Subject: new gesture-controlled toy robot

Hello,

We make toys, and our spring range needs a humanoid robot for children from six up. It should obey a wave of the hand, glide about, turn on the spot, look as if it walks with its arms swinging, dance, light its eyes and play songs. Children will also pose its head and arms by hand. We plan 300,000 a year. It is a cheap product, and every part and every minute of assembly counts.

It must stand in our gift box, which is 300 mm high, 200 wide and 110 deep inside, and weigh no more than 450 g. It plays indoors on tables and hard floors, at 0.15 m/s or more, and mustn't fall over when tilted by 10° in any direction.

Power comes from one 3.7 V lithium cell, because our transport approvals cover that class. We need 90 minutes of play on a charge and a full charge within 2 hours. It must take our present USB lead, which gives 5 V through a 2.5 x 0.7 mm barrel plug, and obey our present 38 kHz infrared remote. A hand should be seen from 150 mm.

Children are rough. An arm that is forced should give way and still work afterwards. Head, hands and feet should stand a pull of 70 N in any direction, and the toy should survive a fall from a table 0.75 m high. It must pass EN 71 and EN IEC 62115, and the cell must be out of reach without a tool.

We have our own toolroom, plastics presses, painting and printing lines and hand assembly. Around us are the usual suppliers of pressed, cast, turned and wound metal parts, rubber, textiles, packaging, motors and electronics.

Please send us a design that we can tool up.

Regards,
Product management

---

**What the toy has to withstand**

I plan for 400 g, so the weight is 3.9 N. Four cases set the sizes:

- Driving: a foot carries 1.95 N. With wheels of 9 mm radius and a friction of 1, its tyres skid at 18 mN m.
- Pulling: 70 N sideways on a sole, 139 mm below the hip, bends that hip with 9.7 N m.
- Falling: 0.4 kg from 0.75 m brings 2.9 J, at worst onto the head.
- Forcing: a child turns an arm while the mechanism holds it.

**Walking without lifting a foot**

| Choice | Taken | Rejected, and why |
|---|---|---|
| Gait | Driven wheels under both soles, hinged legs | Stepping legs usually take a hip and an ankle actuator each: four, against two plain motors |
| Leg | Knee with a parallel link | A rigid leg tilts the sole by 12° and lifts one axle by 49.4 x sin 12° = 10 mm |
| Drive | A motor in each foot | A motor in the torso must drive across hip, knee and ankle; here only two wires cross |
| Motor position | Upright, reaching into the shin | Across the foot it needs 38 mm, and the room is about 33 mm |
| Arm swing | Pushrods from the hips | Two more motors, with wires and bridges |

Equal wheel speeds give a glide and opposed ones a spin. When the feet run in turn, one leg moves ahead of the other. A rocker in the pelvis couples the thighs, so one goes back as the other goes forward. The hips swing ±12° on a 50.6 mm thigh, which moves each foot ±10.5 mm. A steel pin in a slot of each thigh ends the swing.

The link's pivots repeat the offset between hip and knee, so the shin stays parallel to the pelvis. A spring in each knee, about 20 mN m, keeps the link tight, so that play doesn't let the torso nod. At full stride the feet differ by 1 mm in height, and the body leans sideways by about 1°. I accept that.

**Speed and pull from a 130-size motor**

0.15 m/s on 18 mm wheels needs 159 rpm. The motor gives 10,000 rpm under load, so the ratio may be at most 63. Stages of 2, 3.6, 3.6 and 2 make 51.8, which gives 193 rpm and 0.18 m/s.

At 0.35 A the motor's back voltage is 3.7 - 0.35 x 4.6 = 2.1 V, so it gives 2.0 mN m per ampere. Less 0.1 A for its own friction, and with 95% at each of five meshes, 20 mN m reaches the axles. That just exceeds the 18 at which the tyres skid.

Both axles are driven, 49.4 mm apart. Rollers under toe and heel clear the floor by 1 mm and touch after 5° of rocking. They lengthen the base to 73 mm.

**Joints that a child moves**

| Axis | Needs | Has (estimates, to be tested) |
|---|---|---|
| Shoulder swing | 12 mN m, arm level | Clutch slips at 55 |
| Shoulder lift | 12 mN m, arm level | Screwed friction pivot, 80 |
| Elbow | 5 mN m | Screwed friction pivot, 30 |
| Neck, wrist | Hold a pose | Rubber rings, squeezed by 20% |

The hip's lever arm is 8 mm and the shoulder's crank 6.5 mm, so the arms swing about ±15°, each against its own leg. The clutch limits the pushrod's load to 55 / 6.5 = 8.5 N.

**Hip and neck**

Each thigh sits on a tapered 6.8 mm square of an acetal lever. A hardened 3 mm shaft crosses the pelvis and runs on inside both squares, so steel shares the bending. The neck is a 9.5 mm tube with a 3.8 mm bore for the eyes' wires. As one tube it yields at 82 mm³ x 45 MPa = 3.7 N m. It is split into a front and a rear half, though. If these slide on each other when the head is pulled fore or aft, they yield at 36 mm³ x 45 MPa = 1.6 N m.

**Pieces for 300,000 sets a year**

| Pieces | Material | Process and what it asks |
|---|---|---|
| Torso, head, pelvis, legs | ABS, 2 mm walls | Injection moulded in halves, with draft from the seam |
| Arm shells | ABS, 1.5 mm walls | The same |
| Blue trim and shoulder caps | ABS | Moulded and painted apart, so the white shells need no masking |
| Gearbox halves | ABS | Moulded; the motor's cradle is part of them |
| Gears, wheels, levers, links, rods, rollers | Acetal | Moulded; it slides on steel and ABS |
| Eye lens | Clear blue PC | Moulded, both rings on one bridge |
| Tyres | TPE | Moulded and stretched onto the rims |
| Knee and ankle springs | Stainless 301 wire, 0.7 mm | Wound |
| Speaker pad | Foam | Die cut |
| Three boards | FR4 | Etched and reflowed |

Bought parts are the motors, a 600 mAh cell, a 27 mm speaker, the charge socket, the infrared emitters and receiver, the switch, steel pins, rubber rings and 40 equal 2 x 6 mm tapping screws.

**Electronics and leads**

The chest holds, from the front, the sensor board, the main board, the pushrods, the cell and the speaker. Two infrared emitters flash in turn with one 38 kHz receiver between them. Black sleeves keep their light apart, and the same receiver reads the remote.

A motor stalls at 3.7 / 4.6 = 0.8 A, within its 1.8 A bridge. A resettable fuse in each motor lead trips by 0.75 A. For weaker stalls the main board must read each motor's current across 0.05 ohm in its bridge's ground, which adds only 1% to the 4.6 ohm; this isn't in the model yet. The tyres skid before a motor takes 0.35 A, while a stalled one takes 0.5 A down to 0.5 x 4.6 = 2.3 V. So the controller is to stop a motor that takes over 0.5 A for a second, and not to start it again for 10 seconds. Two wires run down each leg near the pivots, two pass through the neck, and the arms have none.

**Assembly and service**

1. Close the pelvis round its shaft, levers, rocker and pushrods.
2. Build each leg round its gearbox, push it onto its square, screw it on and snap on the thigh plate.
3. Lay the chest face down and fit boards, arms and head.
4. Lay in the pelvis; the pushrods' forks fall over the cranks' balls.
5. Plug in the back's leads and close it with three screws.

The same three screws give access to the cell. The thigh plates come off with a blade.

**Check against the brief**

| Target | Verdict |
|---|---|
| Box 300 x 200 x 110 mm | Met: 265 high, under 160 wide with the arms a little out, 89 deep over the feet and about 94 to the bent right hand |
| 450 g | Not shown: 400 g is an estimate; the pieces' masses must be summed and a first set weighed |
| 0.15 m/s | 0.18 at 3.7 V and rated load; to be tested on a nearly empty cell |
| 10° tilt | About 19° forward (36 mm of base, mass centre near 107 mm up), or 14° on a slope, where it first rocks 5° onto the rollers, and 22° sideways; backward the sprung ankles give way sooner, at an angle still to be worked out, and raised arms cost some of it; to be tested |
| One 3.7 V lithium cell | Met: one 3.7 V LiPo cell of 0.6 Ah |
| Dance, lit eyes, songs | Motors, eye board and speaker are there; the controller's software isn't shown and has to be written and tested |
| 90 minutes | 0.6 Ah / 0.38 A = 95 minutes, gliding on a level floor; little margin, to be tested. Turns and dances take more, so mixed play may need a larger cell |
| Charge in 2 hours | About 105 minutes at 0.42 A; to be tested |
| USB lead | Met: 2.5 x 0.7 mm socket |
| Hand at 150 mm, remote | To be tested |
| Forced arm gives way | The wrist slips all round, the swing only with the arm lifted 15° more, clear of the ear; lift and elbow slip only as far as their ends of travel, where shells and screws take the force. Beyond these ends it is missed, and both pivots need a joint that breaks away and snaps back; to be tested |
| 70 N pull | Missed: fore or aft on one foot, the bowed link in the leg yields at 20 to 30 N by estimate. Sideways, a hip yields at 45 to 50 N, and the knees have little more. The same pull puts 70 N x 155 mm / 28.5 mm = 380 N on one of the two lips that hold the pelvis in the chest, and by estimate that lip yields at 230 N. Across a level arm, 70 N at 100 mm makes 7 N m, and the shoulder's hollow spindle alone takes 30 mm³ x 65 MPa = 2 N m. At the crown 70 N makes 3.3 N m, which the neck holds only if its halves don't slide |
| 0.75 m fall | To be tested; head first, the neck may break, so it must be strengthened first |
| EN 71, EN IEC 62115 | To be tested; the cell is behind screws |
| Low price | Not costed; parts, moulds and assembly minutes must be added up before tooling |

Slim hips, shoulders and neck cost strength, and the 70 N pull stays missed until they and the other weak parts named below are stronger. Three more weak points remain. The fuse holds 0.35 A, exactly the motor's rated current, and on a low cell a stalled motor may draw too little to trip it. It would then go on heating inside the foot, so the main board must be given the current sensing above, to switch off a motor that stays stalled. Before release this must be tested down to an empty cell, and if the controller itself fails, only the fuse is left. That hazard remains until each motor has a thermal cut-out. The crown gear's shaft turns at 5,000 rpm in greased ABS, so its wear needs a life test. And 1 mm under the rollers rules out carpet.

To stand 70 N, the waist, the hips, the knees, the leg links and their pins, the shoulder spindles and their saddles in the chest, the arms' other pivots and the neck must be made stronger before moulds are cut. The model that follows still has the weak ones.

design.py (build123d, millimetres) builds the pieces and their assembly, and ends with product, the parts list, where each made piece names the folder of its shop programs. Its other words: bodies: what moves as one, the first standing still; joins: how the copies of a body hold; joints: a tree, each at 0 in the pose drawn; stops: copies that meet at the end of a range; loops: pins that close a linkage; couples: gears, screws, belts and cables; rolls: how it runs on the floor; springs: their two ends; cables: drawn only; order: each copy with the way it comes from, and how far; show: about six seconds of the product at work; along: threaded on before the wire is fixed; yearly: how many are made in a year; spec: the ratings, loads, sizes and flows of such a product; drives: what moves each axis. Part 1 of 3:

FILE: design.py
"""Gesture-controlled humanoid toy robot. It faces -y, and its left side is +x."""
import math
from bisect import bisect
from functools import cache
from itertools import accumulate

from build123d import *


# ---------------------------------------------------------------- mouldings and screws
WALL, THIN_WALL = 2, 1.5  # body and legs
DRAFT, SKIN_DRAFT, BOSS_DRAFT, RIB_DRAFT, SHUT_OFF = 1, 2, 0.75, 0.55, 3  # the last where cavity and core shut on each other
RECESS, TRIM_GAP, TRIM_RISE = 0.6, 0.05, 0.75  # blue trim lies in a recess and stands proud of the skin
PEG, GLUE_GAP, PRESS = 2, 0.06, 0.04  # trim pegs, their play for the glue, and the interference of a press fit.
PLAY, RING_CORD, RING_SEAT, RING_GROOVE = 0.2, 1.2, 1.92, 1.5  # a journal's play
DRAW = 0.3  # how far the screw of a friction pivot can draw its cheeks together.
SCREW_D, SCREW_LENGTH, SCREW_HEAD = 2, 6, 3.8
PILOT, CLEAR, BOSS, WELL, TUBE = 1.6, 2.3, 4, 4.2, 6.5  # diameters at a screw.
FLOOR, SPIGOT = 1.3, 1  # under a screw's head
FAR = 40  # a height beyond every skin

# ---------------------------------------------------------------- axes, as (y, z) where they lie along x
LEG_X = 28.5
HIP, KNEE, ANKLE = (0, 141), (2.5, 90.5), (24, 30)
HIP_SWING, ANKLE_DROP, NECK_TURN = 12, 12, 45
SHOULDER, SHOULDER_TILT = (28.6, 206), 14  # (x, z) where the swing axis leaves the torso, and its rise
LIFT = (16.4, -1.2)  # (x, z) of the lift pivot in the shoulder cap
UPPER_ARM, FOREARM = 34.2, 33.8
LIFT_RANGE, ELBOW_RANGE = (10, 115), (0, 70)  # the arm's neck meets the cap's opening at both ends of its lift
POSE = {1: (17, 24, 8), -1: (14, 37, 12)}  # lift, elbow and wrist of the left (1) and the right (-1) arm

# ---------------------------------------------------------------- head
# x, chin, top, front, back, fullness below and above, crest
HEAD = [(0, 219, 263.6, 21, 20, 2.15, 2.05, 0.47), (6, 219.7, 262.7, 20.4, 19.3, 2.15, 2.05, 0.47), (12, 221.9, 260, 18.2, 17.5, 2.15, 2.05, 0.48),
        (17, 224.7, 256.3, 15.3, 15.2, 2.1, 2.05, 0.49), (21.5, 227.2, 253.4, 13, 13, 2, 2, 0.5), (25, 228.5, 251.9, 11.7, 11.7, 2, 2, 0.5),
        (26.6, 229.8, 250.6, 10.4, 10.4, 2, 2, 0.5)]
CROWN = {"-Y": [(10.5, 243.9, 6), (15.2, 254, 12), (16, 270)], "+Y": [(6.5, 226.5, 5), (15, 246, 20), (16, 270)]}
CROWN_RIDGE, RIDGE_RISE = [(2.9, -16, 1.5), (5.2, -7, 30), (5.6, 1)], 1.4
CROWN_PEGS = [(-5.5, 250), (5.5, 250)]
EAR_Z, EAR_D = 240.2, 18.2
EYE, EYE_D, PUPIL_D, PUPIL_FRONT = (9.7, 237), 8.2, 4.6, 19
EYES = [(side * EYE[0], EYE[1]) for side in (1, -1)]
MOUTH = (2.2, 224.4, 227.2, 15.6)  # width, from, to, floor
LENS_BACK, EYE_BOARD_Y = 13.5, -11.5
EYE_SCREWS = [(0, 231.5), (0, 242.5)]
HEAD_SCREWS = [(-18, 233.5), (18, 233.5)]
NECK_D, NECK_BEAD = 9.6, (10.8, 0.7)  # the bead rests on the collar
NECK_JOURNAL, NECK_BORE, NECK_FLANGE, NECK_SADDLE = 9.5, 3.8, 13, 15.2
NECK_LUG, NECK_STOP = (9.2, 8.8), (7.1, 9.3)  # width and reach of the lug, and the faces of the ribs that stop it.
COLLAR_D, COLLAR_Z = 12.6, (212.6, 217.3)
NECK_RING = 214.4

# ---------------------------------------------------------------- torso
# z, half width, front, back, fullness in front and behind
CHEST = [(164.4, 28.3, 20.6, 17.5, 2.2, 3), (170, 31, 24, 19.2, 2.2, 3), (176, 33.2, 26.5, 20.2, 2.25, 3), (183, 34.4, 28, 20.8, 2.3, 3),
         (191, 34.5, 28.3, 21, 2.3, 3), (198, 33.8, 27.4, 20.5, 2.35, 3), (205, 32.6, 24.3, 18.8, 2.45, 3), (211, 30.8, 18.6, 15.4, 2.6, 3),
         (215, 28.6, 12.2, 10.8, 2.9, 3), (217.6, 25.3, 4.6, 4.6, 3.1, 3.1)]
WAIST = [(156, 26.4, 18.8, 15.6, 2.2, 2.8), (171, 27.6, 19.8, 16.6, 2.2, 2.8)]
BELT = [(154.5, 28, 20.6, 16.8, 2.2, 2.8), (160.8, 28.6, 21.4, 17.2, 2.2, 2.8)]
APRON = [(133, 15.6, 16.6, 0, 3.6, 0), (142, 15.6, 18.9, 0, 3.6, 0), (160, 15.6, 20.1, 0, 3.6, 0)]
APRON_OUTLINE, APRON_BACK = [(0, 136.2), (9.5, 136.8, 1.5), (12.2, 140.5, 2), (13, 155.5)], 13.3
SCOOP_HALF, SCOOP_FLOOR = 11, [(-1, 216), (7, 214.9, 20), (24, 208.4), (24, 226), (-1, 226)]  # the hollow round the neck, as (depth, z)
SHOULDER_LIP = (1.4, 0.6, 21.5)  # the rim round each shoulder's seat: width, rise, and how far it reaches below the axis
BAND = [(8, 174.2, 14), (16.5, 177.6, 9), (38, 164), (38, 177.8), (19.6, 192.8, 5), (11.5, 187, 10)]
BAND_END = [(-FAR, 160), (-19, 166.6), (-13, 171.2, 2.5), (-11.4, 181.8, 3), (-17, 191), (-FAR, 200)]  # where it ends, seen from the side
BEAD, BAND_RIM = [*BAND[:2], (26.6, 171.2, 1), (30.8, 183.7, 1), *BAND[4:]], (1.3, 0.6)  # the bead along the band, and its width and rise
BAND_PEGS = [(-20, 184), (20, 184)]
SENSOR_Z, SENSOR_PITCH, SENSOR_D = 181.3, 10, 7.4
SENSORS = [(k * SENSOR_PITCH, SENSOR_Z) for k in (-1, 0, 1)]
BUTTON_Z, BUTTON_D, BUTTON_BEZEL, BUTTON_TOP = 198, 11, 15, 27.8
BUTTON_SEAT, BUTTON_TRAVEL, BUTTON_FREE = 23.9, 0.3, 0.3  # the flange's seat, the switch's travel, and the flange's room in front.
SOCKET_Z, SOCKET_HOLE, SOCKET_SIZE, SOCKET_FRONT = 166.8, 4.2, (6.5, 6), 22.4
SOCKET_PROP = (-2, 2, 164, 165.3)  # the rib behind the board that takes the plug's push.
NAVEL = [(161, 10.5, 21.6, 0, 2.2, 0), (163, 13, 23.4, 0, 2.3, 0), (166.5, 14.6, 24.6, 0, 2.4, 0), (176, 18, 25.6, 0, 2.4, 0)]
BIB, BIB_RISE = [(8.5, 157.6, 7), (16.5, 169)], 2.5
TORSO_SCREWS = [(-16, 210.8), (16, 210.8), (0, 161.5)]
TORSO_JOINTS = list(zip(TORSO_SCREWS, (-4, -4, -8)))  # the tubes reach into the front half.
JOURNAL_D, SADDLE = 7, (-6.1, -4.6)  # the shoulder spindle, and its inner saddle along the axis.
SENSOR_BOARD_Y, MAIN_BOARD_Y, BOARD_THICK = -19, -14.3, 1.2  # front faces.
SENSOR_BOARD, MAIN_BOARD, EYE_BOARD = (-14.5, 14.5, 175, 203), (-23.5, 23.5, 168, 197), (-12.6, 12.6, 229, 245)
BOARD_CORNER, MAIN_CORNER, BOARD_HOLE, SOCKET_TAB = 3, 6.5, 2.2, (9, 164.2)
# plugs on the main board and the sensor board, whose x is the robot's -x, and the eye board's lead holes.
MAIN_PLUGS = {"cell": (13.7, 171.8), "left motor": (-17, 171.8), "right motor": (-11, 171.8), "speaker": (20.6, 173.6), "sensors": (2.9, 193.4), "eyes": (-5, 193.4)}
SIGNAL_PLUG_HEIGHTS, CELL_PLUG_HEIGHTS = (4.3, 6.3), (6, 8.1)  # JST SH and EH: the header, and mated
SENSOR_PLUG, EYE_LEADS = (1.5, 199.8), [(5.5, 232), (7.5, 232)]
SPEAKER_PITCH = 1.25  # its plug is a Molex PicoBlade, which fits no other header on the board.
SWITCH_BODY, SWITCH_HEIGHT = (6, 3.2), 4.3
SENSOR_SCREWS, MAIN_SCREWS = [(-10.5, 191.5), (10.5, 191.5)], [(-20, 191), (20, 191)]
SHROUD, SHROUD_PLATE, SHROUD_HOOD = [(14.3, 176.6, 2), (14.3, 194.4, 2), (7, 194.4, 1), (7, 190)], 1, 1.3
# The receiver's Minicast case lies on its back: width, length and depth of the block, how far the lens is from its end, and the lens's diameter.
RECEIVER, RECEIVER_LEADS = (5, 6.95, 2.8, 2.4, 4), (2.54, SENSOR_Z + 6.2)  # pitch of its leads, and where they turn into the board
CELL_SIZE, CELL_Y, CELL_Z = (42, 6.2, 25.5), 5, 181.5  # 602540 pouch cell with its protection board.
CELL_ROOM = 0.4  # all round it.
PAD_SIZE = (18, 14, 2)
STRAP_SCREWS, STRAP_WIDTH, STRAP_THICK = [(-24.6, 187), (24.6, 187)], 6.4, 1.6
SPEAKER_Z, SPEAKER_D, SPEAKER_Y = 183, 27, (12.5, 14.6, 16.6)  # back of the magnet, back and front of the rim.
GRILLE = (14, 1.2, 3.2, 5)  # length, width, pitch and number of the slots.

# ---------------------------------------------------------------- pelvis and linkage
# z, front, back, half width, fullness in front and behind, crest
PELVIS = [(126.5, -6, 7, 11, 3, 3, 0.5), (129, -11.5, 12, 14, 3.2, 3.2, 0.5), (134, -16, 15, 15, 3.5, 3.5, 0.5), (142, -18.4, 16, 15.3, 3.6, 3.6, 0.5),
          (154.4, -19.4, 16, 15.3, 3.6, 3.6, 0.5)]
PELVIS_NECK, PELVIS_LIP = (11, 12.4), (156.6, 157.7, 13.8)  # half depth and half width
PELVIS_SCREW = (-9.3, 144)
STOP_PIN, STOP_PIN_D, STOP_PIN_LENGTH = (-10.5, 133), 2.5, 45
LINK_PIN, LINK_PIN_D, LINK_PIN_LENGTH = (10, 135), 3, 62
HIP_WIRE, WIRE_NOTCH, PLUG_WINDOW = (0.5, 149.2), 3, (6.4, 4.2)  # a motor's lead is laid into the pelvis from above
HUB_D, HUB_SQUARE, HUB_BLEND, HIP_SHAFT = 9, 6.8, 1.2, (3, 46)  # the steel shaft runs on inside both squares, and shares a leg's bending.
LEVER_X, LEVER_ARM, LEVER_PIN, HUB_END = (5, 7.4), 8, 3, 15.9
ROD_THICK, ROD_X, ROD_WIDTH = 2.4, 8.9, 3.6
FORK_WIDTH, FORK_HEIGHT, FORK_REACH, FORK_BACK = 3.8, 7, 2.8, 3.9  # the pushrod's head, and how far it reaches in front of the crank's ball and behind it.
KEEPER = (1.1, 5, 3.6, 0.45)  # thickness and height of the blade beside that fork, how far it reaches past the ball, and its gap.
CRANK_ARM, BALL_D, CLUTCH, CLUTCH_RING = 6.5, 3.4, (0.1, 5.2, 6.7), 0.75  # the slip clutch's seat, head and ring along the axis.
ROCKER_Z, ROCKER_ARM, ROCKER_PIVOT = 131.5, 18.2, 3
ROCKER_BEAM = [(3, 5.6, 3), (11, 4.2, 3), (ROCKER_ARM, 2.1, 2.1)]  # x, width, height.
LINK_THICK, LINK_WIDTH, LINK_BOW, LINK_POST = 3, 5.4, 8.1, 3.2
LINK_WINDOW = (129.5, 141.2)  # in the back of the thigh, for the swing of the link's eye.
LINK_EYE, LINK_FUNNEL, LINK_GUIDE = (7.6, 6.2), 6.4, (12.2, 122)  # its upper eye, the funnel that finds the pin, and the rib that keeps it in reach.
SPRING_WIRE, SPRING_R, SPRING_COILS, SPRING_PITCH = 0.7, 3.7, 2, 0.8  # at knee and ankle.

# ---------------------------------------------------------------- legs, about their middle plane
# z, front, back, outer and inner half width, fullness in front and behind
THIGH = [(93.3, -19.2, 13.2, 14.3, 14.3, 3.6, 3.2), (105, -18.1, 14.8, 14.2, 14.1, 3.2, 3.2), (120, -16.5, 16, 13.1, 13.5, 2.7, 3.2),
         (134, -14.7, 15.6, 11.1, 12.6, 2.4, 3), (143, -12.3, 13.8, 9.2, 12.3, 2.25, 2.8), (149, -9, 10.4, 7.2, 11.2, 2.2, 2.6),
         (152.5, -4.8, 5.8, 5.2, 8.8, 2.2, 2.5), (153.7, -2.3, 2.5, 3.6, 5.5, 2.2, 2.5)]
TONGUE, TONGUE_HALF = [(-14, 99), (-14, 83.6, 4), (3, 83.6), (3, 99)], 8.5
KNEE_HUB, KNEE_HALF, KNEE_RING, KNEE_OUT = [(-5, 100), (-5, 83, 7.4), (10, 83, 7.4), (10, 100)], 11, 15, 16
KNEE_PIN, POST_RIB = 5.6, (1.4, 6.5)  # the outer half of the knee's pivot
KNEE_PEG, KNEE_SPRING_X = ((-3.1, 101), 3), 2.9  # the knee spring's peg, which crosses both halves of the thigh, and where its other leg lies on the link's post.
KNEE_EAR = [(-8, 84), (-8, 101, 10.2), (13, 99.6, 3), (13.4, 84)]
KNEE_RECESS = [(-8.8, 78), (-8.8, 101.6, 11), (5, 102.6), (24, 106), (24, 78)]
THIGH_SCREW = (0.5, 124)  # under the plate.
PLATE = [(-6.5, 147.2, 2.5), (5, 146.6, 3), (10, 122.5, 4), (0, 117.6, 6), (-11.5, 116, 2.5), (-13, 121.8, 2), (-6.6, 127, 5)]
PLATE_HOOKS, HOOK_CATCH, HOOK_BARB = [(1, 0.69), (6, 0.3)], 5.5, 0.4  # edge of the plate and place along it
HOOK_SLOT = 2.5  # how far a hook's slot reaches under the plate, so that the barb passes its mouth bent aside.
PLATE_PEGS = [(1.5, 133), (-6, 120)]
PLATE_THICK, PLATE_STUDS = 2.2, [((0, 142), 5), ((-8.6, 119.4), 3.6)]
# z, front, back, half width, fullness in front and behind, crest
SHIN = [(33.6, -9.2, 30, 16.2, 2.3, 3, 0.55), (42, -9.4, 31, 16.9, 2.3, 3, 0.55), (52, -10, 31, 17.1, 2.4, 3, 0.55), (63, -11.6, 28.6, 16.5, 2.6, 3, 0.55),
        (76, -15.2, 22.6, 14.8, 3.1, 3.2, 0.55), (82, -17.2, 19.8, 14.1, 3.5, 3.8, 0.52), (87, -18.5, 18.2, 14, 3.7, 4.2, 0.5)]
KNEECAP = [(85.6, -19, 18.9, 14.6, 3.8, 4.4, 0.5), (88.4, -19.3, 18.5, 14.6, 3.8, 4.4, 0.5)]
INSTEP = [(31, -8.8, 28, 13.4, 2.3, 3, 0.55), (51, -8.8, 28, 13.6, 2.3, 3, 0.55)]
GAITER_CUT = [(-20, 40.4), (-8.8, 39.6), (-4.6, 33), (-4.6, 25), (-20, 25)]
SHIN_RELIEF = [(-8, 63), (-4, 67.6), (0, 65), (4, 62.4), (7.7, 65), (11.5, 69), (14.4, 65), (13, 59), (14, 53.5), (17.8, 49), (16.4, 44.5), (12.5, 42), (10, 44.8),
               (5.9, 44), (1, 41.8), (-4, 42), (-5.8, 45), (-3, 47), (1, 47.4), (3.2, 51), (2.4, 56.8), (-3.5, 58.5)]
RELIEF_RISE = 0.45
SHIN_SCREW = (-5.2, 42.5)
ANKLE_D, ANKLE_RING, ANKLE_HALF, ANKLE_OUT = 22, 17, 11.4, 22
ANKLE_PIN, ANKLE_PEG, ANKLE_SPRING_X = 6, ((22.3, 36.5), 2.6), 13.1  # the pivot, the spring's peg on the shin, and the middle of its coil.
FOOT = [(5, -39.6, 40.6, 19.4, 3, 4.6, 0.5), (17, -39.2, 40, 18.7, 3, 4.4, 0.48), (24, -37.6, 38.2, 17.2, 3, 4, 0.45), (27.6, -35.6, 35.6, 15.3, 3, 3.6, 0.45),
        (29.8, -27.5, 30, 11, 2.8, 3, 0.45), (31, -15, 22, 5, 2.5, 2.5, 0.5)]
# the welt round the sole: z, then (y, half width) from toe to heel
WELT = [(2.3, [(-41.9, 0), (-40.2, 7.8), (-35.4, 15), (-27.4, 19.6), (-16, 20.6), (-4, 19.6), (6, 18), (16, 18.4), (27, 19.8), (35, 18.6), (39.8, 12.8), (41.6, 0)]),
        (6.8, [(-44.5, 0), (-42.6, 9), (-37.2, 17), (-28, 22), (-16, 23), (-4, 22), (6, 20.3), (16, 20.7), (27, 22.1), (36.6, 21), (42.2, 14.4), (44.2, 0)]),
        (16.5, [(-43.2, 0), (-41.4, 8.6), (-36.2, 16.2), (-27.6, 20.8), (-16, 21.6), (-4, 19.8), (6, 17), (16, 17.4), (27, 19.4), (35.4, 18.4), (40.2, 12.6), (41.8, 0)]),
        (19.6, [(-38.4, 0), (-37, 7), (-32.6, 13), (-25.6, 16.4), (-16, 17.2), (-4, 16.6), (6, 15.2), (16, 15.4), (27, 15.8), (33.4, 14), (37.4, 9.4), (38.8, 0)])]
TOE_STUD, TOE_STUD_SIZE, TOE_STUD_TILT = (-24.2, 29.8), (20.6, 14, 4.2), 7  # length, width, rise
STUD_WALL, STUD_GAP, TOE_STUD_SKIRT, ARM_STUD_SKIRT = 1.3, 0.15, 2.8, 2.2
FOOT_SCREWS = [(-36.6, 13.6), (34, 21.4)]
ROLLERS, ROLLER_D, ROLLER_HALF, ROLLER_PIN = {"toe": (-35.4, 4.5), "heel": (37.4, 4.5)}, 7, 1.9, 2.4

# ---------------------------------------------------------------- foot drive: 10:20, 10:36, 10:36, 10:36:20 = 51.8 to 1.
MODULE, BACKLASH, SHIFT = 0.5, 0.09, 0.3
PINION, CROWN_TEETH, SPUR, AXLE_TEETH = 10, 20, 36, 20
SHAFT_D, SHAFT_LENGTH, AXLE_LENGTH, RUN = 2, 16, 28, 0.12
WHEEL_D, RIM_D, WHEEL_X, TYRE_STRETCH = 18, 14, (9.4, 14.6), 0.5
WHEEL_ARCH, ARCH_END, ARCH_BEVEL = WHEEL_D + 2, WHEEL_X[1] + 0.6, 0.8  # the room in the foot for a stretched tyre, with the play of axle and gearbox
CENTRES = MODULE * (PINION + SPUR) / 2
MIDDLE = (1, 13.2)
IDLERS = [(MIDDLE[0] + s * CENTRES, MIDDLE[1]) for s in (-1, 1)]
AXLE_REACH = math.sqrt((MODULE * ((SPUR + AXLE_TEETH) / 2 - SHIFT)) ** 2 - (MIDDLE[1] - WHEEL_D / 2) ** 2)
AXLES = [(y + s * AXLE_REACH, WHEEL_D / 2) for s, (y, z) in zip((-1, 1), IDLERS)]
CROWN_AT = (IDLERS[1][0], MIDDLE[1] + CENTRES)
GEAR_WIDTH, DISC_WIDTH, PINION_WIDTH, STEP_X = 2.4, 1.8, 3.2, (-1.3, 1.4)  # where the pinions of the middle and the second gear begin
MOTOR_PINION, AXLE_HUB, GATE_ROOM = 3.6, 3, 0.6  # the pinion's length, half that of an axle gear's hub, and the room for the gate mark on a hub
CROWN_X = (2.25, 3.3, 4.3, 6.6)  # tips and roots of the face teeth, back of the disc, end of the pinion
CROWN_SHAFT, CROWN_BEARING = 18, 1.5  # it turns with its gear, in a boss outside the case and in one of the lid that ends this near the motor's axis
MOTOR_Z, PINION_Z = 35.6, CROWN_AT[1] + 7  # the motor's face, and the top of its pinion
MOTOR_SIZE, MOTOR_BOSS, MOTOR_SHAFT, MOTOR_OVERALL, MOTOR_TABS = (20.1, 15.1, 25), (6.15, 1.7), 9.4, 38, 7  # FA-130
BOX_HALF, CHAMBER_HALF, BOX_BOTTOM, BOX_WALL = 9, 7.5, 2.2, 1.3
BOX = [(-31.2, BOX_BOTTOM, 4), (33.2, BOX_BOTTOM, 4), (33.2, 13.5, 3), (29, 23.6, 2), (22.5, 24.6), (20, MOTOR_Z + 0.9), (-0.3, MOTOR_Z + 0.9), (-0.3, 24.2), (-25, 24.2, 3), (-31.2, 12.5, 3)]
BOX_SCREWS, BOX_PEGS, BOX_PEG_D, BOX_PEG_BOSS = [(-22.3, 20.4), (26.2, 20.2), (3.1, 28.2)], [(-8, 16), (7, 19.5)], 3, 5.4

# ---------------------------------------------------------------- arms, as on the left side
# x along the swing axis, bottom, top, half depth, fullness below and above, crest
CAP = [(0.4, -12.8, 12.6, 14, 2.7, 2.7, 0.5), (6, -13.2, 13.8, 15.5, 2.7, 2.7, 0.5), (15, -13.3, 14.2, 15.9, 2.7, 2.6, 0.5), (21.5, -13, 14.4, 15.2, 2.6, 2.5, 0.5),
       (25.8, -10.2, 10.8, 11.4, 2.4, 2.3, 0.5)]
CAP_PANEL, PANEL_DEPTH, PANEL_SLOPE, CAP_WALL = [(6.6, 20), (6.6, -6, 3.5), (18.6, -6, 4.5), (19.2, 20)], 0.8, 4, 2
CAP_ARCH = (7.3, 7.4, 11.05)  # half width, top, and where the opening begins underneath
CAP_PEG = (12.5, 10.8)
BARREL_D, BARREL_HALF = 14, 6.6
BICEPS = [(-28.3, -8.8, 8.8, 9, 3.4, 3.4, 0.5), (-21, -9.7, 9.7, 9.6, 3.4, 3.4, 0.5), (-16.4, -9.8, 9.8, 9.6, 3.4, 3.4, 0.5), (-14, -8.6, 8.6, 8.4, 3.2, 3.2, 0.5)]
ARM_NECK, ARM_SCREW = (5.5, 4.5), (0, -20.2)
ARM_PEG = (0, -9.5)
ELBOW_D, ELBOW_TONGUE, ELBOW_HALF, ELBOW_OUT = 16.4, 15, 4.6, 9
SLEEVE = [(-27, -9.8, 9.8, 9.7, 2.3, 2.3, 0.5), (-20, -9.7, 10, 9.7, 2.5, 2.5, 0.5), (-10, -10, 10.8, 10, 3, 3, 0.5), (-2, -9.8, 10.9, 10, 3.3, 3.3, 0.5),
          (5.7, -9, 9.6, 9.2, 3.4, 3.4, 0.5)]
CUFF = [(-33.5, -8.2, 8.2, 8.2, 2.1, 2.1, 0.5), (-30.6, -10.3, 10.3, 10.3, 2.2, 2.2, 0.5), (-23.5, -10.5, 10.5, 10.4, 2.3, 2.3, 0.5)]
CUFF_TOP = -25.8
SLEEVE_CUT = [(-14, -7.2), (-4, -7.2), (7.6, 1), (7.6, 10), (-14, 10)]
ARM_STUD, ARM_STUD_SIZE, ARM_STUD_BASE, WRIST_SCREW = (1.4, -15.6), (14.4, 8.4, 2.8), 9.9, (3.6, -26)
WRIST_D, WRIST_HEAD, WRIST_RING = 5.5, (9, 2.9, 4.3), 2.2
PALM = [(-8.6, -0.2, 1.2), (8.8, -0.2, 1.2), (8.8, -17.6), (2.6, -17.4), (1.2, -12, 7), (-3.6, -8, 4), (-8.6, -7.4, 1.2)]
PALM_ROOM, PALM_MOUTH = [(-6, -1), (12, -1), (12, -17), (4.2, -17), (2.7, -11), (-2.8, -6.3), (-6, -5.8)], (-15.6, -2.4)
FINGER = [(8.6, -16.4), (8, -23.4, 8), (3.4, -29.8, 1.5), (0.4, -30.2), (0.4, -26.4), (3.6, -22, 4), (4, -16.4)]
FINGER_TIP = [(2.6, -26.2, 1.2), (2.6, -30.6, 1.2), (-11.6, -34.2, 1.8), (-12.6, -30.6, 1.6)]
KNUCKLE = [(0.8, -26.9), (5.3, -26.3, 2.2), (5.3, -31.3, 2.4), (-2.4, -31.5), (-2.4, -29.4)]
HAND_HALF, FINGERS, HAND_BACK = 10.2, 4, [(0, 0), (0.5, 0.9), (2.2, 1.7), (5, 2.1)]  # the back's dome as (inset, rise)
THUMB_AT, THUMB_KNUCKLE = (-8.6, -5.8, -4), ((-5.5, -6.6), 1.6)
THUMB_PEG = (4.8, 3.8, 5.5)  # the tenon, which is cemented into a blind socket.
THUMB_ROOT = [(0, 2.8), (0, -2.8), (-2.6, -4.6), (-3, -8.6, 0.6), (-8, -8.6, 0.6), (-8, -2.4, 2)]
THUMB_TIP = [(-3.4, -7), (-0.4, -16.8, 1.9), (-4.4, -18.8, 1.9), (-7.6, -12, 4), (-7.6, -7)]

# ---------------------------------------------------------------- shapes that mouldings are drawn with
# "way" is the direction in which a mould half is drawn off: "+X", "-Y" and so on. Outlines lie across it, as
# (y, z) for X, (x, z) for Y and (x, y) for Z, and heights count along it from the parting plane.
SUB, COMMON = Mode.SUBTRACT, Mode.INTERSECT


def point(way, u, v, h):
    h = h if way[0] == "+" else -h
    return Vector({"X": (h, u, v), "Y": (u, h, v), "Z": (u, v, h)}[way[1]])


def tan(degrees):
    return math.tan(math.radians(degrees))


def polar(centre, radius, degrees):
    return centre[0] + radius * math.cos(math.radians(degrees)), centre[1] + radius * math.sin(math.radians(degrees))


def mirrored(corners):
    """An outline from its half at u >= 0."""
    return [*corners, *[(-c[0], *c[1:]) for c in corners[::-1] if c[0]]]


def rect(u0, u1, v0, v1, radius=0):
    return [(u0, v0, radius), (u1, v0, radius), (u1, v1, radius), (u0, v1, radius)]


def contour(way, corners, h, inset=0):
    """A closed wire through corners (u, v) or (u, v, radius), moved inward by inset."""
    flat = [Vector(c[0], c[1]) for c in corners]
    hand = math.copysign(1, sum(a.cross(b).Z for a, b in zip(flat, flat[1:] + flat[:1])))
    runs = []
    for k, here in enumerate(flat):
        come, go = (here - flat[k - 1]).normalized(), (flat[(k + 1) % len(flat)] - here).normalized()
        turn = math.atan2(come.cross(go).Z, come.dot(go))
        here += Vector(-(come + go).Y, (come + go).X) * (hand * inset / (1 + come.dot(go)))
        if len(corners[k]) > 2 and corners[k][2]:
            radius = max(corners[k][2] - inset * hand * math.copysign(1, turn), 0.2)
            leg = radius * math.tan(abs(turn) / 2)
            runs.append([here - come * leg, here + (go - come).normalized() * radius * (1 / math.cos(turn / 2) - 1), here + go * leg])
        else:
            runs.append([here])
    runs = [[point(way, p.X, p.Y, h) for p in run] for run in runs]
    edges = []
    for run, following in zip(runs, runs[1:] + runs[:1]):
        edges += [Edge.make_three_point_arc(*run)] if len(run) > 1 else []
        edges.append(Edge.make_line(run[-1], following[0]))
    return Wire(edges)


def prism(way, corners, h0, h1, draft=DRAFT, inset=0):
    """An outline drawn from height h0, where it has its size, to h1, and tapered by the draft."""
    if not draft:
        return Solid.extrude(Face(contour(way, corners, h0, inset)), point(way, 0, 0, h1 - h0))
    return Solid.make_loft([contour(way, corners, h0, inset), contour(way, corners, h1, inset + abs(h1 - h0) * tan(draft))], ruled=True)


def turned(origin, axis, profile, start=None):
    """A profile of (radius, height) revolved about an axis."""
    plane = Plane(origin, z_dir=axis, x_dir=start or Vector(axis).cross(Vector(0.31, 0.53, 0.79)))
    face = Face(Wire.make_polygon([plane.from_local_coords((r, 0, h)) for r, h in profile]))
    return Solid.revolve(face, 360, Axis(origin, axis))


def spindle(way, at, *steps):
    """A solid of revolution along the way, through steps of (diameter, height)."""
    profile = [(0, steps[0][1]), *[(d / 2, h) for d, h in steps if d], (0, steps[-1][1])]
    return turned(point(way, *at, 0), point(way, 0, 0, 1), profile)


def post(way, at, d, h0, h1, draft=DRAFT):
    """A round post or hole, d across at height h0, that tapers toward h1; a negative draft widens it."""
    return spindle(way, at, (d, h0), (d - 2 * abs(h1 - h0) * tan(draft), h1))


def dome(way, at, length, width, h0, rise):
    """An oval stud on the height h0, its length along v."""
    rings = [(1, 0), (0.93, 0.25), (0.78, 0.55), (0.58, 0.78), (0.36, 0.92), (0.1, 1)]
    return Solid.make_loft([oval(way, at, length * size, width * size, h0 + rise * up) for size, up in rings])


def oval(way, at, length, width, h):
    return Wire([Edge.make_ellipse(length / 2, width / 2, Plane(point(way, *at, h), x_dir=point(way, 0, 1, 0), z_dir=point(way, 0, 0, 1)))])


def through(stations, values):
    """A smooth curve through the values that never overshoots them."""
    rates = [(b - a) / (t - s) for a, b, s, t in zip(values, values[1:], stations, stations[1:])]
    slopes = [rates[0], *(2 * p * q / (p + q) if p * q > 0 else 0 for p, q in zip(rates, rates[1:])), rates[-1]]

    def value(s):
        k = min(max(bisect(stations, s) - 1, 0), len(rates) - 1)
        step = stations[k + 1] - stations[k]
        t = min(max((s - stations[k]) / step, 0), 1)
        return (1 - t) ** 2 * ((1 + 2 * t) * values[k] + t * step * slopes[k]) + t * t * ((3 - 2 * t) * values[k + 1] + (t - 1) * step * slopes[k + 1])
    return value


def arch(place, a0, a1, height, n0, n1, crest, base, lean):
    """A section from a0 over its crest to a1, closed along the parting; n is 2 for an ellipse and 4 for nearly square."""
    fine, top = [], a0 + (a1 - a0) * crest
    for k in range(201):
        t = math.pi * k / 200
        n, half = (n0, a0 - top) if k < 100 else (n1, a1 - top)
        rise = abs(math.sin(t)) ** (2 / n) if 0 < k < 200 else 0
        half -= math.copysign(min(lean * height * rise, 0.4 * abs(half)), half)
        fine.append(place(top + half * abs(math.cos(t)) ** (2 / n), base + (height - base) * rise))
    run = [0, *accumulate((b - a).length for a, b in zip(fine, fine[1:]))]
    spots = [(bisect(run, s := run[-1] * k / 12) - 1, s) for k in range(1, 12)]
    points = [fine[0], *(fine[i] + (fine[i + 1] - fine[i]) * ((s - run[i]) / (run[i + 1] - run[i])) for i, s in spots), fine[-1]]
    ends = [(place(a0 + lean, base + 1) - fine[0]), (fine[-1] - place(a1 - lean, base + 1))]
    curve = Edge.make_spline(points, [e.normalized() * (run[-1] / 12) for e in ends], parameters=list(range(13)), scale=False)
    return Wire([curve, Edge.make_line(fine[-1], fine[0])])


def skin(way, rows, inset=0, across=False, sections=18, past=None):
    """Half of a sculpted body, lofted through rows (station, from, to, height, n at from, n at to, crest) that are stacked along v, or
    along u if across. With an inset it is the room inside, which reaches a little past the parting. All of it has draft."""
    stations = [r[0] for r in rows]
    curves = [through(stations, [r[k] for r in rows]) for k in range(1, 7)]
    first, last, reach = stations[0] + inset, stations[-1] - inset, abs(inset)
    base = -(abs(inset) / 2 if past is None else past)

    def sizes(s):
        near = [(t, math.sqrt(max(reach ** 2 - (t - s) ** 2, 0))) for k in range(-20, 21) for t in [min(max(s + reach * k / 20, stations[0]), stations[-1])]]
        moved = [sign * (min(sign * curve(t) - d for t, d in near) if inset > 0 else max(sign * curve(t) + d for t, d in near)) for sign, curve in zip((-1, 1, 1), curves)]
        return [*moved, *(curve(s) for curve in curves[3:])]

    fine = [(s, *sizes(s)[:3]) for k in range(161) for s in [first + (last - first) * k / 160]]
    run = [0, *accumulate(math.hypot(b[0] - a[0], max(abs(p - q) for p, q in zip(a[1:], b[1:]))) for a, b in zip(fine, fine[1:]))]
    station, wires = through(run, [f[0] for f in fine]), []
    for k in range(sections):
        s = station(run[-1] * k / (sections - 1))
        tilt = tan(DRAFT) * (1 - 2 * (s - first) / (last - first))
        place = lambda a, h: point(way, *((s + tilt * h, a) if across else (a, s + tilt * h)), h)
        steep = max(abs(p - q) for p, q in zip(sizes(min(s + 0.1, last))[:2], sizes(max(s - 0.1, first))[:2])) / 0.2
        wires.append(arch(place, *sizes(s), base, tan(SKIN_DRAFT) * min(math.hypot(1, steep), 3)))
    return Solid.make_loft(wires)


def face_rows(table, way):
    """Rows of a front or rear half from (z, half width, front, back, n front, n back)."""
    k = way == "+Y"
    return [(r[0], -r[1], r[1], r[2 + k], r[4 + k], r[4 + k], 0.5) for r in table]


def joined(first, *more):
    return first.fuse(*more).solid()


def less(first, *more):
    return first.cut(*more).solid()


def common(first, second):
    return Compound(first.intersect(second).solids())


def half(way, solid):
    """What lies on that side of the parting plane."""
    return common(solid, prism(way, rect(-300, 300, -300, 300), 0, 2 * FAR, 0)).solid()


def around(centre, length, width, radius=0):
    return rect(centre[0] - length / 2, centre[0] + length / 2, centre[1] - width / 2, centre[1] + width / 2, radius)


def bar(a, b, width, radius=None):
    """The outline of a bar from a to b, with ends rounded about these points."""
    along = math.degrees(math.atan2(b[1] - a[1], b[0] - a[0]))
    return [(*polar(end, width / math.sqrt(2), along + turn), radius or 0.48 * width) for end, turn in ((a, 135), (a, 225), (b, -45), (b, 45))]


# A screw joint: one half has a tube with a well for the head, the other a boss that enters the tube's end. meet is the height of the joint.
def tube(way, at, meet=SPIGOT):
    return post(way, at, TUBE, meet - SPIGOT, FAR, -BOSS_DRAFT)


def tube_socket(way, at, meet=SPIGOT):
    return spindle(way, at, (BOSS + 0.6, meet - SPIGOT - 0.1), (BOSS + 0.15, meet - SPIGOT + 0.3), (BOSS + 0.15, meet))


def well(way, at, meet=SPIGOT):
    return spindle(way, at, (CLEAR, meet - 0.2), (CLEAR, meet + FLOOR), (WELL, meet + FLOOR), (WELL + 2 * (FAR - meet) * tan(BOSS_DRAFT), FAR))


def boss(way, at, meet=-SPIGOT, top=FAR):
    return post(way, at, BOSS, meet, top, -BOSS_DRAFT)


def pilot(way, at, meet=-SPIGOT, depth=6.5):
    return spindle(way, at, (PILOT + 0.5, meet - 0.1), (PILOT, meet + 0.3), (PILOT - 2 * depth * tan(BOSS_DRAFT), meet + depth))


def ring_groove(way, journal, h):
    """The seat of a friction ring, which it squeezes onto the journal."""
    return post(way, (0, 0), journal + RING_SEAT, h - RING_GROOVE / 2, h + RING_GROOVE / 2, 0)


def moulded(outside, room, inside=(), proud=(), cored=(), sunk=(), last=()):
    """A shell: its outside, hollowed by the room but for the bosses and ribs inside; what stands proud of it; the cuts from within and from without."""
    with BuildPart() as shell:
        add(outside)
        add(room.cut(*inside) if inside else room, mode=SUB)
        if proud:
            add(proud)
        for cut in (*cored, *sunk):
            add(cut, mode=SUB)
        if last:
            add(last)
    return shell.part


def opposite(make):
    """The piece for the right side, from that for the left."""
    with BuildPart() as piece:
        add(make())
        mirror(about=Plane.YZ, mode=Mode.REPLACE)
    return piece.part


# ---------------------------------------------------------------- head
@cache
def head_skin(way, inset=0, past=None):
    rows = [(side * r[0], r[1], r[2], r[3 + (way == "+Y")], *r[5:]) for side, table in ((-1, HEAD[:0:-1]), (1, HEAD)) for r in table]
    return skin(way, rows, inset, across=True, sections=23, past=past)


def neck(way):
    (low, high), (bead, rise) = COLLAR_Z, NECK_BEAD
    return half(way, spindle("+Z", (0, 0), (NECK_BORE - 1, low - 1.8), (NECK_FLANGE, low - 1.7), (NECK_FLANGE, low - 0.25), (NECK_JOURNAL, low - 0.1),
                             (NECK_JOURNAL, high), (bead, high + 0.05), (bead, high + rise / 2), (NECK_D, high + rise), (NECK_D + 0.4, HEAD[0][1] + 1.5)))


def head_cuts(way):
    """The cuts from within, and those from without."""
    cored = [post("+Z", (0, 0), NECK_BORE, COLLAR_Z[0] - 5, HEAD[0][1] + 4, 0), *[post(side, (0, EAR_Z), EAR_D, HEAD[-1][0] - 3, FAR, 0) for side in ("+X", "-X")]]
    sunk = [post(way, at, PEG + GLUE_GAP, 12, FAR, 0) for at in CROWN_PEGS]
    if way == "+Y":
        return cored + [tube_socket(way, at) for at in HEAD_SCREWS], sunk + [well(way, at) for at in HEAD_SCREWS]
    cored += [*[pilot(way, at, depth=9) for at in HEAD_SCREWS], *[pilot(way, at, -EYE_BOARD_Y, 5.5) for at in EYE_SCREWS]]
    return cored + [post(way, at, EYE_D, LENS_BACK - 1, 22, BOSS_DRAFT) for at in EYES], sunk


def ear_ribs(way):
    """They stand behind the ears' flanges."""
    face = HEAD[-1][0] - WALL - 1.15
    return [prism(way, rect(side * face, side * (face - 1.1), EAR_Z - 1.5, EAR_Z + 4), 6.5, FAR, -BOSS_DRAFT) for side in (1, -1)]


def crown_recess(way):
    return less(prism(way, mirrored(CROWN[way]), -2, FAR, -BOSS_DRAFT, -0.1), head_skin(way, RECESS, 2.5))


def make_head_front():
    way = "-Y"
    cored, sunk = head_cuts(way)
    tip = (NECK_STOP[0] - 0.06) / math.sin(math.radians(NECK_TURN))
    flanks = prism("+Z", [(0, -tip), (tip * tan(NECK_TURN), 0), (-tip * tan(NECK_TURN), 0)], COLLAR_Z[0] - 3, COLLAR_Z[0], 0)
    lug = common(prism(way, around((0, COLLAR_Z[0] - 1), NECK_LUG[0], 1.3), 2.4, NECK_LUG[1], BOSS_DRAFT), flanks)
    mouth = prism(way, rect(-MOUTH[0] / 2, MOUTH[0] / 2, *MOUTH[1:3], 0.6), MOUTH[3], FAR, -DRAFT)
    return moulded(joined(less(head_skin(way), crown_recess(way), mouth), neck(way), lug), head_skin(way, WALL),
                   inside=[*ear_ribs(way), *[boss(way, at) for at in HEAD_SCREWS], *[boss(way, at, -EYE_BOARD_Y) for at in EYE_SCREWS]],
                   proud=[boss(way, at, top=1) for at in HEAD_SCREWS], cored=cored, sunk=sunk)


def make_head_rear():
    way = "+Y"
    cored, sunk = head_cuts(way)
    return moulded(joined(less(head_skin(way), crown_recess(way)), neck(way)), head_skin(way, WALL),
                   inside=[*ear_ribs(way), *[tube(way, at, -1) for at in HEAD_SCREWS]], cored=cored, sunk=sunk)


def crown(way):
    ridge = [(x, y if way == "-Y" else -y, *radius) for x, y, *radius in mirrored(CROWN_RIDGE)]
    with BuildPart() as panel:
        add(common(head_skin(way, -TRIM_RISE, 0), prism(way, mirrored(CROWN[way]), -2, FAR, BOSS_DRAFT)))
        add(common(head_skin(way, -RIDGE_RISE, 0), prism("+Z", ridge, EAR_Z + 12, EAR_Z + 30)))
        add(head_skin(way, RECESS - TRIM_GAP, 2.5), mode=SUB)
        add([common(post(way, at, PEG, 15.6, FAR, 0), head_skin(way)) for at in CROWN_PEGS])
    return panel.part


def make_crown_front():
    return crown("-Y")


def make_crown_rear():
    return crown("+Y")


def make_ear():
    """A domed disc whose flange is trapped behind the seam of the head."""
    with BuildPart() as ear:
        with BuildSketch(Plane.XZ):
            with BuildLine():
                Polyline((EAR_D / 2 + PRESS / 2, 1.7), (EAR_D / 2 + PRESS / 2, -0.1), (EAR_D / 2 + 0.4, -0.1), (EAR_D / 2 + 0.4, -1), (EAR_D / 2 - 1.1, -1), (EAR_D / 2 - 1.2, 0.6))
                TangentArc((0, 1.6), (EAR_D / 2 - 1.2, 0.6), tangent=(1, 0))
                Line((0, 1.6), (0, 3))
                TangentArc((0, 3), (EAR_D / 2 + PRESS / 2, 1.7), tangent=(1, 0))
            make_face()
        revolve(axis=Axis.Z)
    return ear.part


def make_eye_lens():
    """Both light rings on one bridge, which the eye board holds against the face."""
    way = "-Y"
    with BuildPart() as lens:
        add([common(post(way, at, EYE_D - PLAY, LENS_BACK, FAR, BOSS_DRAFT), head_skin(way, 0.15)) for at in EYES])
        add(prism(way, around((0, EYE[1]), 2 * EYE[0] - EYE_D + 2, 4.4), LENS_BACK, LENS_BACK + 1.4))
        add([post(way, (0, EYE[1]), 2.8, LENS_BACK + 0.5, -EYE_BOARD_Y), common(post(way, (0, EYE[1]), 2.8, LENS_BACK + 0.5, 22), head_skin(way, WALL + TRIM_GAP))])
        add([post(way, at, PUPIL_D, LENS_BACK + 1.2, FAR, 0) for at in EYES], mode=SUB)
    return lens.part

def make_pupil():
    length = PUPIL_FRONT - LENS_BACK - 1.2
    with BuildPart() as pupil:
        add(spindle("+Z", (0, 0), (PUPIL_D - 0.6, 0), (PUPIL_D - GLUE_GAP, 0.3), (PUPIL_D - GLUE_GAP, length - 1.3), (PUPIL_D - 1.4, length - 0.6), (0, length - 0.4)))
        add(post("+Z", (0, 0), 2.2, -1, length - 1.8), mode=SUB)
    return pupil.part


# ---------------------------------------------------------------- torso
def on_shoulder(side, along, up=0):
    """(x, z) of a place given along the shoulder's axis and above it."""
    x, z = polar(polar(SHOULDER, along, SHOULDER_TILT), up, SHOULDER_TILT + 90)
    return side * x, z


def shoulder_rect(side, x0, x1, z0, z1):
    return [on_shoulder(side, x, z) for x, z, _ in rect(x0, x1, z0, z1)]


@cache
def chest_skin(way, inset=0, past=None):
    return skin(way, face_rows(CHEST, way), inset, past=past)


@cache
def torso_body(way, inset=0):
    shoulders = [prism(way, shoulder_rect(side, -inset, FAR, -32, 30), 0, FAR, -DRAFT) for side in (1, -1)]
    shoulders = [joined(s, prism(way, shoulder_rect(side, -inset, FAR, -32, 30), 0, -3)) if inset else s for side, s in zip((1, -1), shoulders)]
    floor = [(y if way == "+Y" else -y, z - inset, *radius) for y, z, *radius in SCOOP_FLOOR]
    sides = [(-SCOOP_HALF - inset, 200), (SCOOP_HALF + inset, 200), (SCOOP_HALF + inset, 230), (-SCOOP_HALF - inset, 230)]
    scoop = common(prism("+X", floor, -FAR, FAR, 0), prism(way, sides, -3, FAR, -DRAFT))
    belly = [skin(way, face_rows(rows, way), inset, sections=3) for rows in (WAIST, BELT)]
    if way == "-Y":
        belly += [common(prism(way, mirrored(BIB), 12, FAR, inset=inset), skin(way, face_rows(WAIST, way), inset - BIB_RISE, sections=3, past=0)).solid(),
                  common(prism(way, rect(-FAR, FAR, 150, 190), 15, FAR), skin(way, face_rows(NAVEL, way), inset, sections=8)).solid()]
    width, rise, below = SHOULDER_LIP
    lips = [] if inset else [common(prism(way, shoulder_rect(side, -width, 3, -below, 30), 0, FAR), chest_skin(way, -rise, 0)).solid() for side in (1, -1)]
    return joined(less(chest_skin(way, inset), *shoulders, scoop), *[less(lip, seat) for lip, seat in zip(lips, shoulders)], *belly)


def apron_skin(way, inset=0, past=None):
    return skin(way, face_rows(APRON, way), inset, sections=7, past=past)


def torso_ribs(way):
    """The saddles of the neck and the shoulders."""
    return [prism(way, rect(-NECK_SADDLE / 2, NECK_SADDLE / 2, COLLAR_Z[0], 220), -2, FAR, -BOSS_DRAFT),
            *[prism(way, shoulder_rect(side, *SADDLE, -7, 14), -2, FAR, -BOSS_DRAFT) for side in (1, -1)]]


def torso_collar(way):
    return half(way, spindle("+Z", (0, 0), (COLLAR_D + 1, COLLAR_Z[1] - 3), (COLLAR_D, COLLAR_Z[1] - 0.5), (COLLAR_D - 1, COLLAR_Z[1] - 0.1), (NECK_JOURNAL - 1, COLLAR_Z[1])))


def torso_cuts(way):
    spindles = [turned(point("+Y", *on_shoulder(side, 0), 0), point("+Y", *polar((0, 0), side, side * SHOULDER_TILT), 0),
                       [(0, SADDLE[0] - 1), (JOURNAL_D / 2 + 0.12, SADDLE[0] - 1), (JOURNAL_D / 2 + 0.12, 12), (0, 12)]) for side in (1, -1)]
    cored = [post("+Z", (0, 0), NECK_JOURNAL + PLAY, COLLAR_Z[0] - 2, 222, 0), ring_groove("+Z", NECK_JOURNAL, NECK_RING), *spindles,
             prism(way, rect(-PELVIS_NECK[1] - 0.3, PELVIS_NECK[1] + 0.3, BELT[0][0] - 2, PELVIS_LIP[1] + 0.2), -1, PELVIS_NECK[0] + 0.05)]
    if way == "+Y":
        length, width, pitch, count = GRILLE
        slots = [prism(way, around((0, SPEAKER_Z + pitch * (k - (count - 1) / 2)), length, width, 0.5), SPEAKER_Y[2], FAR, -DRAFT) for k in range(count)]
        return (cored + [*[tube_socket(way, at, meet) for at, meet in TORSO_JOINTS], *[pilot(way, at, CELL_Y, 8) for at in STRAP_SCREWS]],
                slots + [well(way, at, meet) for at, meet in TORSO_JOINTS])
    cored += [*[pilot(way, at, -meet, 8) for at, meet in TORSO_JOINTS], *[pilot(way, at, -MAIN_BOARD_Y, 6) for at in MAIN_SCREWS],
              *[pilot(way, at, SHROUD_PLATE - SENSOR_BOARD_Y, 5) for at in SENSOR_SCREWS],
              post(way, (0, BUTTON_Z), BUTTON_D + 2.4, BUTTON_SEAT - 4, BUTTON_SEAT),
              prism(way, around((0, SOCKET_Z), SOCKET_SIZE[0] + 0.3, SOCKET_SIZE[1] + 0.3), -MAIN_BOARD_Y, SOCKET_FRONT, BOSS_DRAFT)]
    sunk = [*[post(way, at, SENSOR_D + 0.2, 21, FAR, 0) for at in SENSORS], *[post(way, at, PEG + GLUE_GAP, 18, FAR, 0) for at in BAND_PEGS],
            post(way, (0, SOCKET_Z), SOCKET_HOLE, SOCKET_FRONT - 0.5, FAR, -DRAFT),
            spindle(way, (0, BUTTON_Z), (BUTTON_D + 0.4, BUTTON_SEAT - 1), (BUTTON_D + 0.4, BUTTON_SEAT + 1.3), (BUTTON_BEZEL - 1.4, BUTTON_SEAT + 1.9),
                    (BUTTON_BEZEL, BUTTON_SEAT + 3.6), (BUTTON_BEZEL + 1, FAR))]
    return cored, sunk


def band_outline(inset, draft):
    return common(prism("-Y", mirrored(BAND), 5, FAR, draft, inset), prism("+X", BAND_END, -FAR, FAR, 0, inset)).solid()


def make_torso_front():
    way = "-Y"
    cored, sunk = torso_cuts(way)
    band_recess = less(band_outline(-0.1, -BOSS_DRAFT), chest_skin(way, RECESS))
    bead = common(prism(way, mirrored(BEAD), 5, FAR, inset=-BAND_RIM[0] - 0.4), chest_skin(way, -BAND_RIM[1], 0))
    bezel = post(way, (0, BUTTON_Z), BUTTON_BEZEL + 2.4, BUTTON_SEAT - 2, BUTTON_SEAT + 1.7, 14)
    inside = [*torso_ribs(way), *[boss(way, at, -meet) for at, meet in TORSO_JOINTS], *[boss(way, at, -MAIN_BOARD_Y) for at in MAIN_SCREWS],
              *[boss(way, at, SHROUD_PLATE - SENSOR_BOARD_Y) for at in SENSOR_SCREWS], post(way, (0, BUTTON_Z), BUTTON_D + 4.4, BUTTON_SEAT, FAR, -DRAFT),
              prism(way, around((0, SOCKET_Z), SOCKET_SIZE[0] + 2.6, SOCKET_SIZE[1] + 2.6), 0.7 - MAIN_BOARD_Y, FAR, -BOSS_DRAFT),
              *[prism(way, rect(side * NECK_STOP[0], side * NECK_STOP[1], COLLAR_Z[0] - 2, 219), 2, FAR, -BOSS_DRAFT) for side in (1, -1)]]
    return moulded(less(joined(torso_body(way), torso_collar(way), bead.solid(), bezel), band_recess), torso_body(way, WALL), inside,
                   proud=[common(apron_skin(way, 0, 0), prism(way, mirrored(APRON_OUTLINE), APRON_BACK, FAR)).cut(apron_skin(way, THIN_WALL))], cored=cored, sunk=sunk)


def keeper(side, top):
    """A blade that stands inboard of a pushrod's fork, and a rib behind the fork: with the crank's arm they cage it on its ball. The blade's tip is bevelled,
    and pushes the rod home as the back goes on."""
    (thick, high, past, gap), (y, z) = KEEPER, ROD_HEAD
    face = ROD_X - FORK_WIDTH / 2 - gap
    outline = lambda bevel: rect(side * (face - thick), side * (face - bevel), z - high / 2, z + high / 2)
    blade = Solid.make_loft([contour("+Y", outline(thick / 2), y - past, 0.05), contour("+Y", outline(0), y - past / 2),
                             contour("+Y", outline(0), top, (y - past / 2 - top) * tan(RIB_DRAFT))], ruled=True)
    return joined(blade, prism("+Y", rect(side * (face - thick / 2), side * (ROD_X + 0.8), z - thick / 2, z + thick / 2), y + FORK_BACK + gap + 0.15, top, -RIB_DRAFT))


def make_torso_rear():
    way = "+Y"
    cored, sunk = torso_cuts(way)
    x, z = CELL_SIZE[0] / 2 + CELL_ROOM, CELL_SIZE[2] / 2 + CELL_ROOM
    corners = [[(sx * u, CELL_Z + sz * v) for u, v in ((x - 6, z), (x, z), (x, z - 3.5), (x + 1.1, z - 3.5), (x + 1.1, z + 1.1), (x - 6, z + 1.1))] for sx in (1, -1) for sz in (1, -1)]
    rim = SPEAKER_D / 2 + 0.15
    seat = turned(point(way, 0, SPEAKER_Z, 0), (0, 1, 0), [(rim + 0.05, SPEAKER_Y[1]), (rim + 1.1, SPEAKER_Y[1]), (rim + 1.3, FAR), (rim - 1.6, FAR), (rim - 1.3, SPEAKER_Y[2]), (rim, SPEAKER_Y[2])])
    prop = lambda top: prism(way, rect(*SOCKET_PROP), MAIN_BOARD_Y + BOARD_THICK + 0.1, top, -BOSS_DRAFT)
    inside = [*torso_ribs(way), *[tube(way, at, meet) for at, meet in TORSO_JOINTS], *[boss(way, at, CELL_Y) for at in STRAP_SCREWS], seat, prop(FAR),
              keeper(1, FAR), keeper(-1, FAR), prism(way, around((0, ROD_HEAD[1]), 2 * (ROD_X - FORK_WIDTH / 2 - KEEPER[3]) - KEEPER[0], KEEPER[0]), 2, FAR, -RIB_DRAFT),
              *[prism(way, corner, CELL_Y + 1.5, FAR, -BOSS_DRAFT) for corner in corners]]
    return moulded(joined(torso_body(way), torso_collar(way)), torso_body(way, WALL), inside,
                   proud=[prop(1), keeper(1, 1), keeper(-1, 1), *[post(way, at, TUBE, meet - SPIGOT, 1, -BOSS_DRAFT) for at, meet in TORSO_JOINTS]], cored=cored, sunk=sunk)


def make_chest_band():
    way = "-Y"
    with BuildPart() as band:
        add(common(chest_skin(way, -TRIM_RISE, 0), band_outline(0, BOSS_DRAFT)))
        add(chest_skin(way, RECESS - TRIM_GAP), mode=SUB)
        add([common(post(way, at, PEG, 21, FAR, 0), chest_skin(way)) for at in BAND_PEGS])
        add([post(way, at, SENSOR_D + 0.3, 25, FAR, -DRAFT) for at in SENSORS], mode=SUB)
    return band.part


def make_power_button():
    """Its flange lies a little short of the chest's wall, so that no tolerance holds the switch down."""
    top = BUTTON_TOP - BUTTON_SEAT
    with BuildPart() as button:
        add(spindle("+Z", (0, 0), (BUTTON_D + 1.8, -0.9 - BUTTON_FREE), (BUTTON_D + 1.8, -BUTTON_FREE), (BUTTON_D, -BUTTON_FREE),
                     (BUTTON_D - 0.15, top - 0.5), (BUTTON_D - 1, top)))
        add(post("+Z", (0, 0), BUTTON_D - 2.2, -1.5, top - 1.6), mode=SUB)
        add(post("+Z", (0, 0), 2.2, top - 1, -0.6))
        with BuildSketch(Plane.XY.offset(top)):
            Circle(3.4)
            Circle(2.5, mode=SUB)
            with Locations((0, 3)):
                Rectangle(3.2, 3, mode=SUB)
            with Locations((0, 1.9)):
                Rectangle(0.9, 4)
        extrude(amount=-0.35, mode=SUB)
    return button.part


def receiver_pocket(wall=0):
    """The room for the receiver's block and its bent leads; with a wall, the hood over it."""
    (width, length, depth, end, lens), (pitch, pads), back = RECEIVER, RECEIVER_LEADS, -SENSOR_BOARD_Y
    outline = rect(-pitch - 0.7, pitch + 0.7, SENSOR_Z - end - 0.3, pads + 0.9, 0.4)
    return prism("-Y", outline, back + (0.5 if wall else -1), back + depth + 0.3 + wall, inset=-wall)


def shroud_bores():
    back = -SENSOR_BOARD_Y
    return [receiver_pocket(), *[spindle("-Y", at, *[(6, back - 1), (6, back + 1.1)] * bool(at[0]), (5.35, back + 1.1), (5.15, back + 11)) for at in SENSORS]]


def make_sensor_shroud():
    """Black sleeves that keep the emitters' light from the receiver, which lies under a hood behind the middle one."""
    way, back = "-Y", -SENSOR_BOARD_Y
    with BuildPart() as shroud:
        add(prism(way, mirrored(SHROUD), back, back + SHROUD_PLATE))
        add(receiver_pocket(SHROUD_HOOD))
        add([common(post(way, at, SENSOR_D, back + 0.5, FAR, BOSS_DRAFT), chest_skin(way, -0.2, 0)) for at in SENSORS])
        for cut in shroud_bores() + [post(way, at, CLEAR, back - 1, FAR, 0) for at in SENSOR_SCREWS]:
            add(cut, mode=SUB)
    return shroud.part


def make_cell_strap():
    with BuildPart() as strap:
        with BuildSketch():
            SlotCenterToCenter(2 * STRAP_SCREWS[1][0], STRAP_WIDTH)
            with Locations(*[(x, 0) for x, z in STRAP_SCREWS]):
                Circle(CLEAR / 2, mode=SUB)
        extrude(amount=STRAP_THICK)
    return strap.part


def make_foam_pad():
    """It presses the speaker on its seat and the cell on its strap."""
    with BuildPart() as pad:
        Box(*PAD_SIZE, align=(Align.CENTER, Align.CENTER, Align.MIN))
    return pad.part


# ---------------------------------------------------------------- pelvis and linkage
@cache
def pelvis_body(way, inset=0):
    return skin(way, PELVIS, inset, sections=14)


def pelvis_cuts(way):
    depth, width = PELVIS_NECK
    apron = common(prism("-Y", mirrored(APRON_OUTLINE), APRON_BACK - 1, FAR, DRAFT, -0.2), prism(way, rect(-FAR, 0.4 - APRON_BACK, 120, 170), -1, FAR))
    cored = [prism(way, rect(1.5 - depth, depth - 1.5, PELVIS[-1][0] - 3, PELVIS_LIP[1] + 0.6), -1, width - 1.5), apron,
             post("+Z", (0, 0), ROCKER_PIVOT + 0.25, PELVIS[0][0] + 0.9, ROCKER_Z + 5, 0),
             tube_socket(way, PELVIS_SCREW) if way == "+X" else pilot(way, PELVIS_SCREW, depth=9)]
    sunk = [post(way, HIP, HUB_D + 0.25, 9, FAR, 0), *[post(way, at, d - PRESS, 6, FAR, 0) for at, d in ((STOP_PIN, STOP_PIN_D), (LINK_PIN, LINK_PIN_D))],
            prism(way, bar(HIP_WIRE, (HIP_WIRE[0], PELVIS_LIP[1] + 2), WIRE_NOTCH), width - 2.2, FAR, -SHUT_OFF), prism(way, around((0, ROCKER_Z), 7.2, BALL_D + 0.6, 1), 10.5, FAR, -DRAFT)]
    return cored, sunk + [well(way, PELVIS_SCREW)] * (way == "+X")


def pelvis(way):
    cored, sunk = pelvis_cuts(way)
    depth, width = PELVIS_NECK
    outside = joined(pelvis_body(way), prism(way, rect(-depth, depth, PELVIS[-1][0] - 1, PELVIS_LIP[1] + 0.1), 0, width, BOSS_DRAFT),
                     prism(way, rect(0.3 - depth, depth - 0.3, *PELVIS_LIP[:2]), width - 1, PELVIS_LIP[2], 0))
    inside = [post(way, HIP, HUB_D + 2.6, 12.3, FAR, -DRAFT), prism(way, around((HIP[0] + LEVER_ARM, HIP[1] + 1), 1.3, 8), ROD_X + ROD_THICK / 2 + 0.25, FAR, -BOSS_DRAFT),
              prism(way, rect(-3.4, 3.4, ROCKER_Z + 2.5, ROCKER_Z + 3.8), -2, FAR, -BOSS_DRAFT),
              tube(way, PELVIS_SCREW, -1) if way == "+X" else boss(way, PELVIS_SCREW)]
    return moulded(outside, pelvis_body(way, WALL), inside, proud=[boss(way, PELVIS_SCREW, top=1)] * (way == "-X"), cored=cored, sunk=sunk)


def make_pelvis_left():
    return pelvis("+X")


def make_pelvis_right():
    return pelvis("-X")


def lever_holes():
    return (spindle("+X", (0, 0), (HIP_SHAFT[0] + 0.7, LEVER_X[0] - 0.1), (HIP_SHAFT[0] + 0.38, LEVER_X[0] + 0.3), (HIP_SHAFT[0] + 0.05, HIP_SHAFT[1] / 2 + 0.2)),
            pilot("-X", (0, 0), 0.1 - LEG_X, LEG_X - HIP_SHAFT[1] / 2))
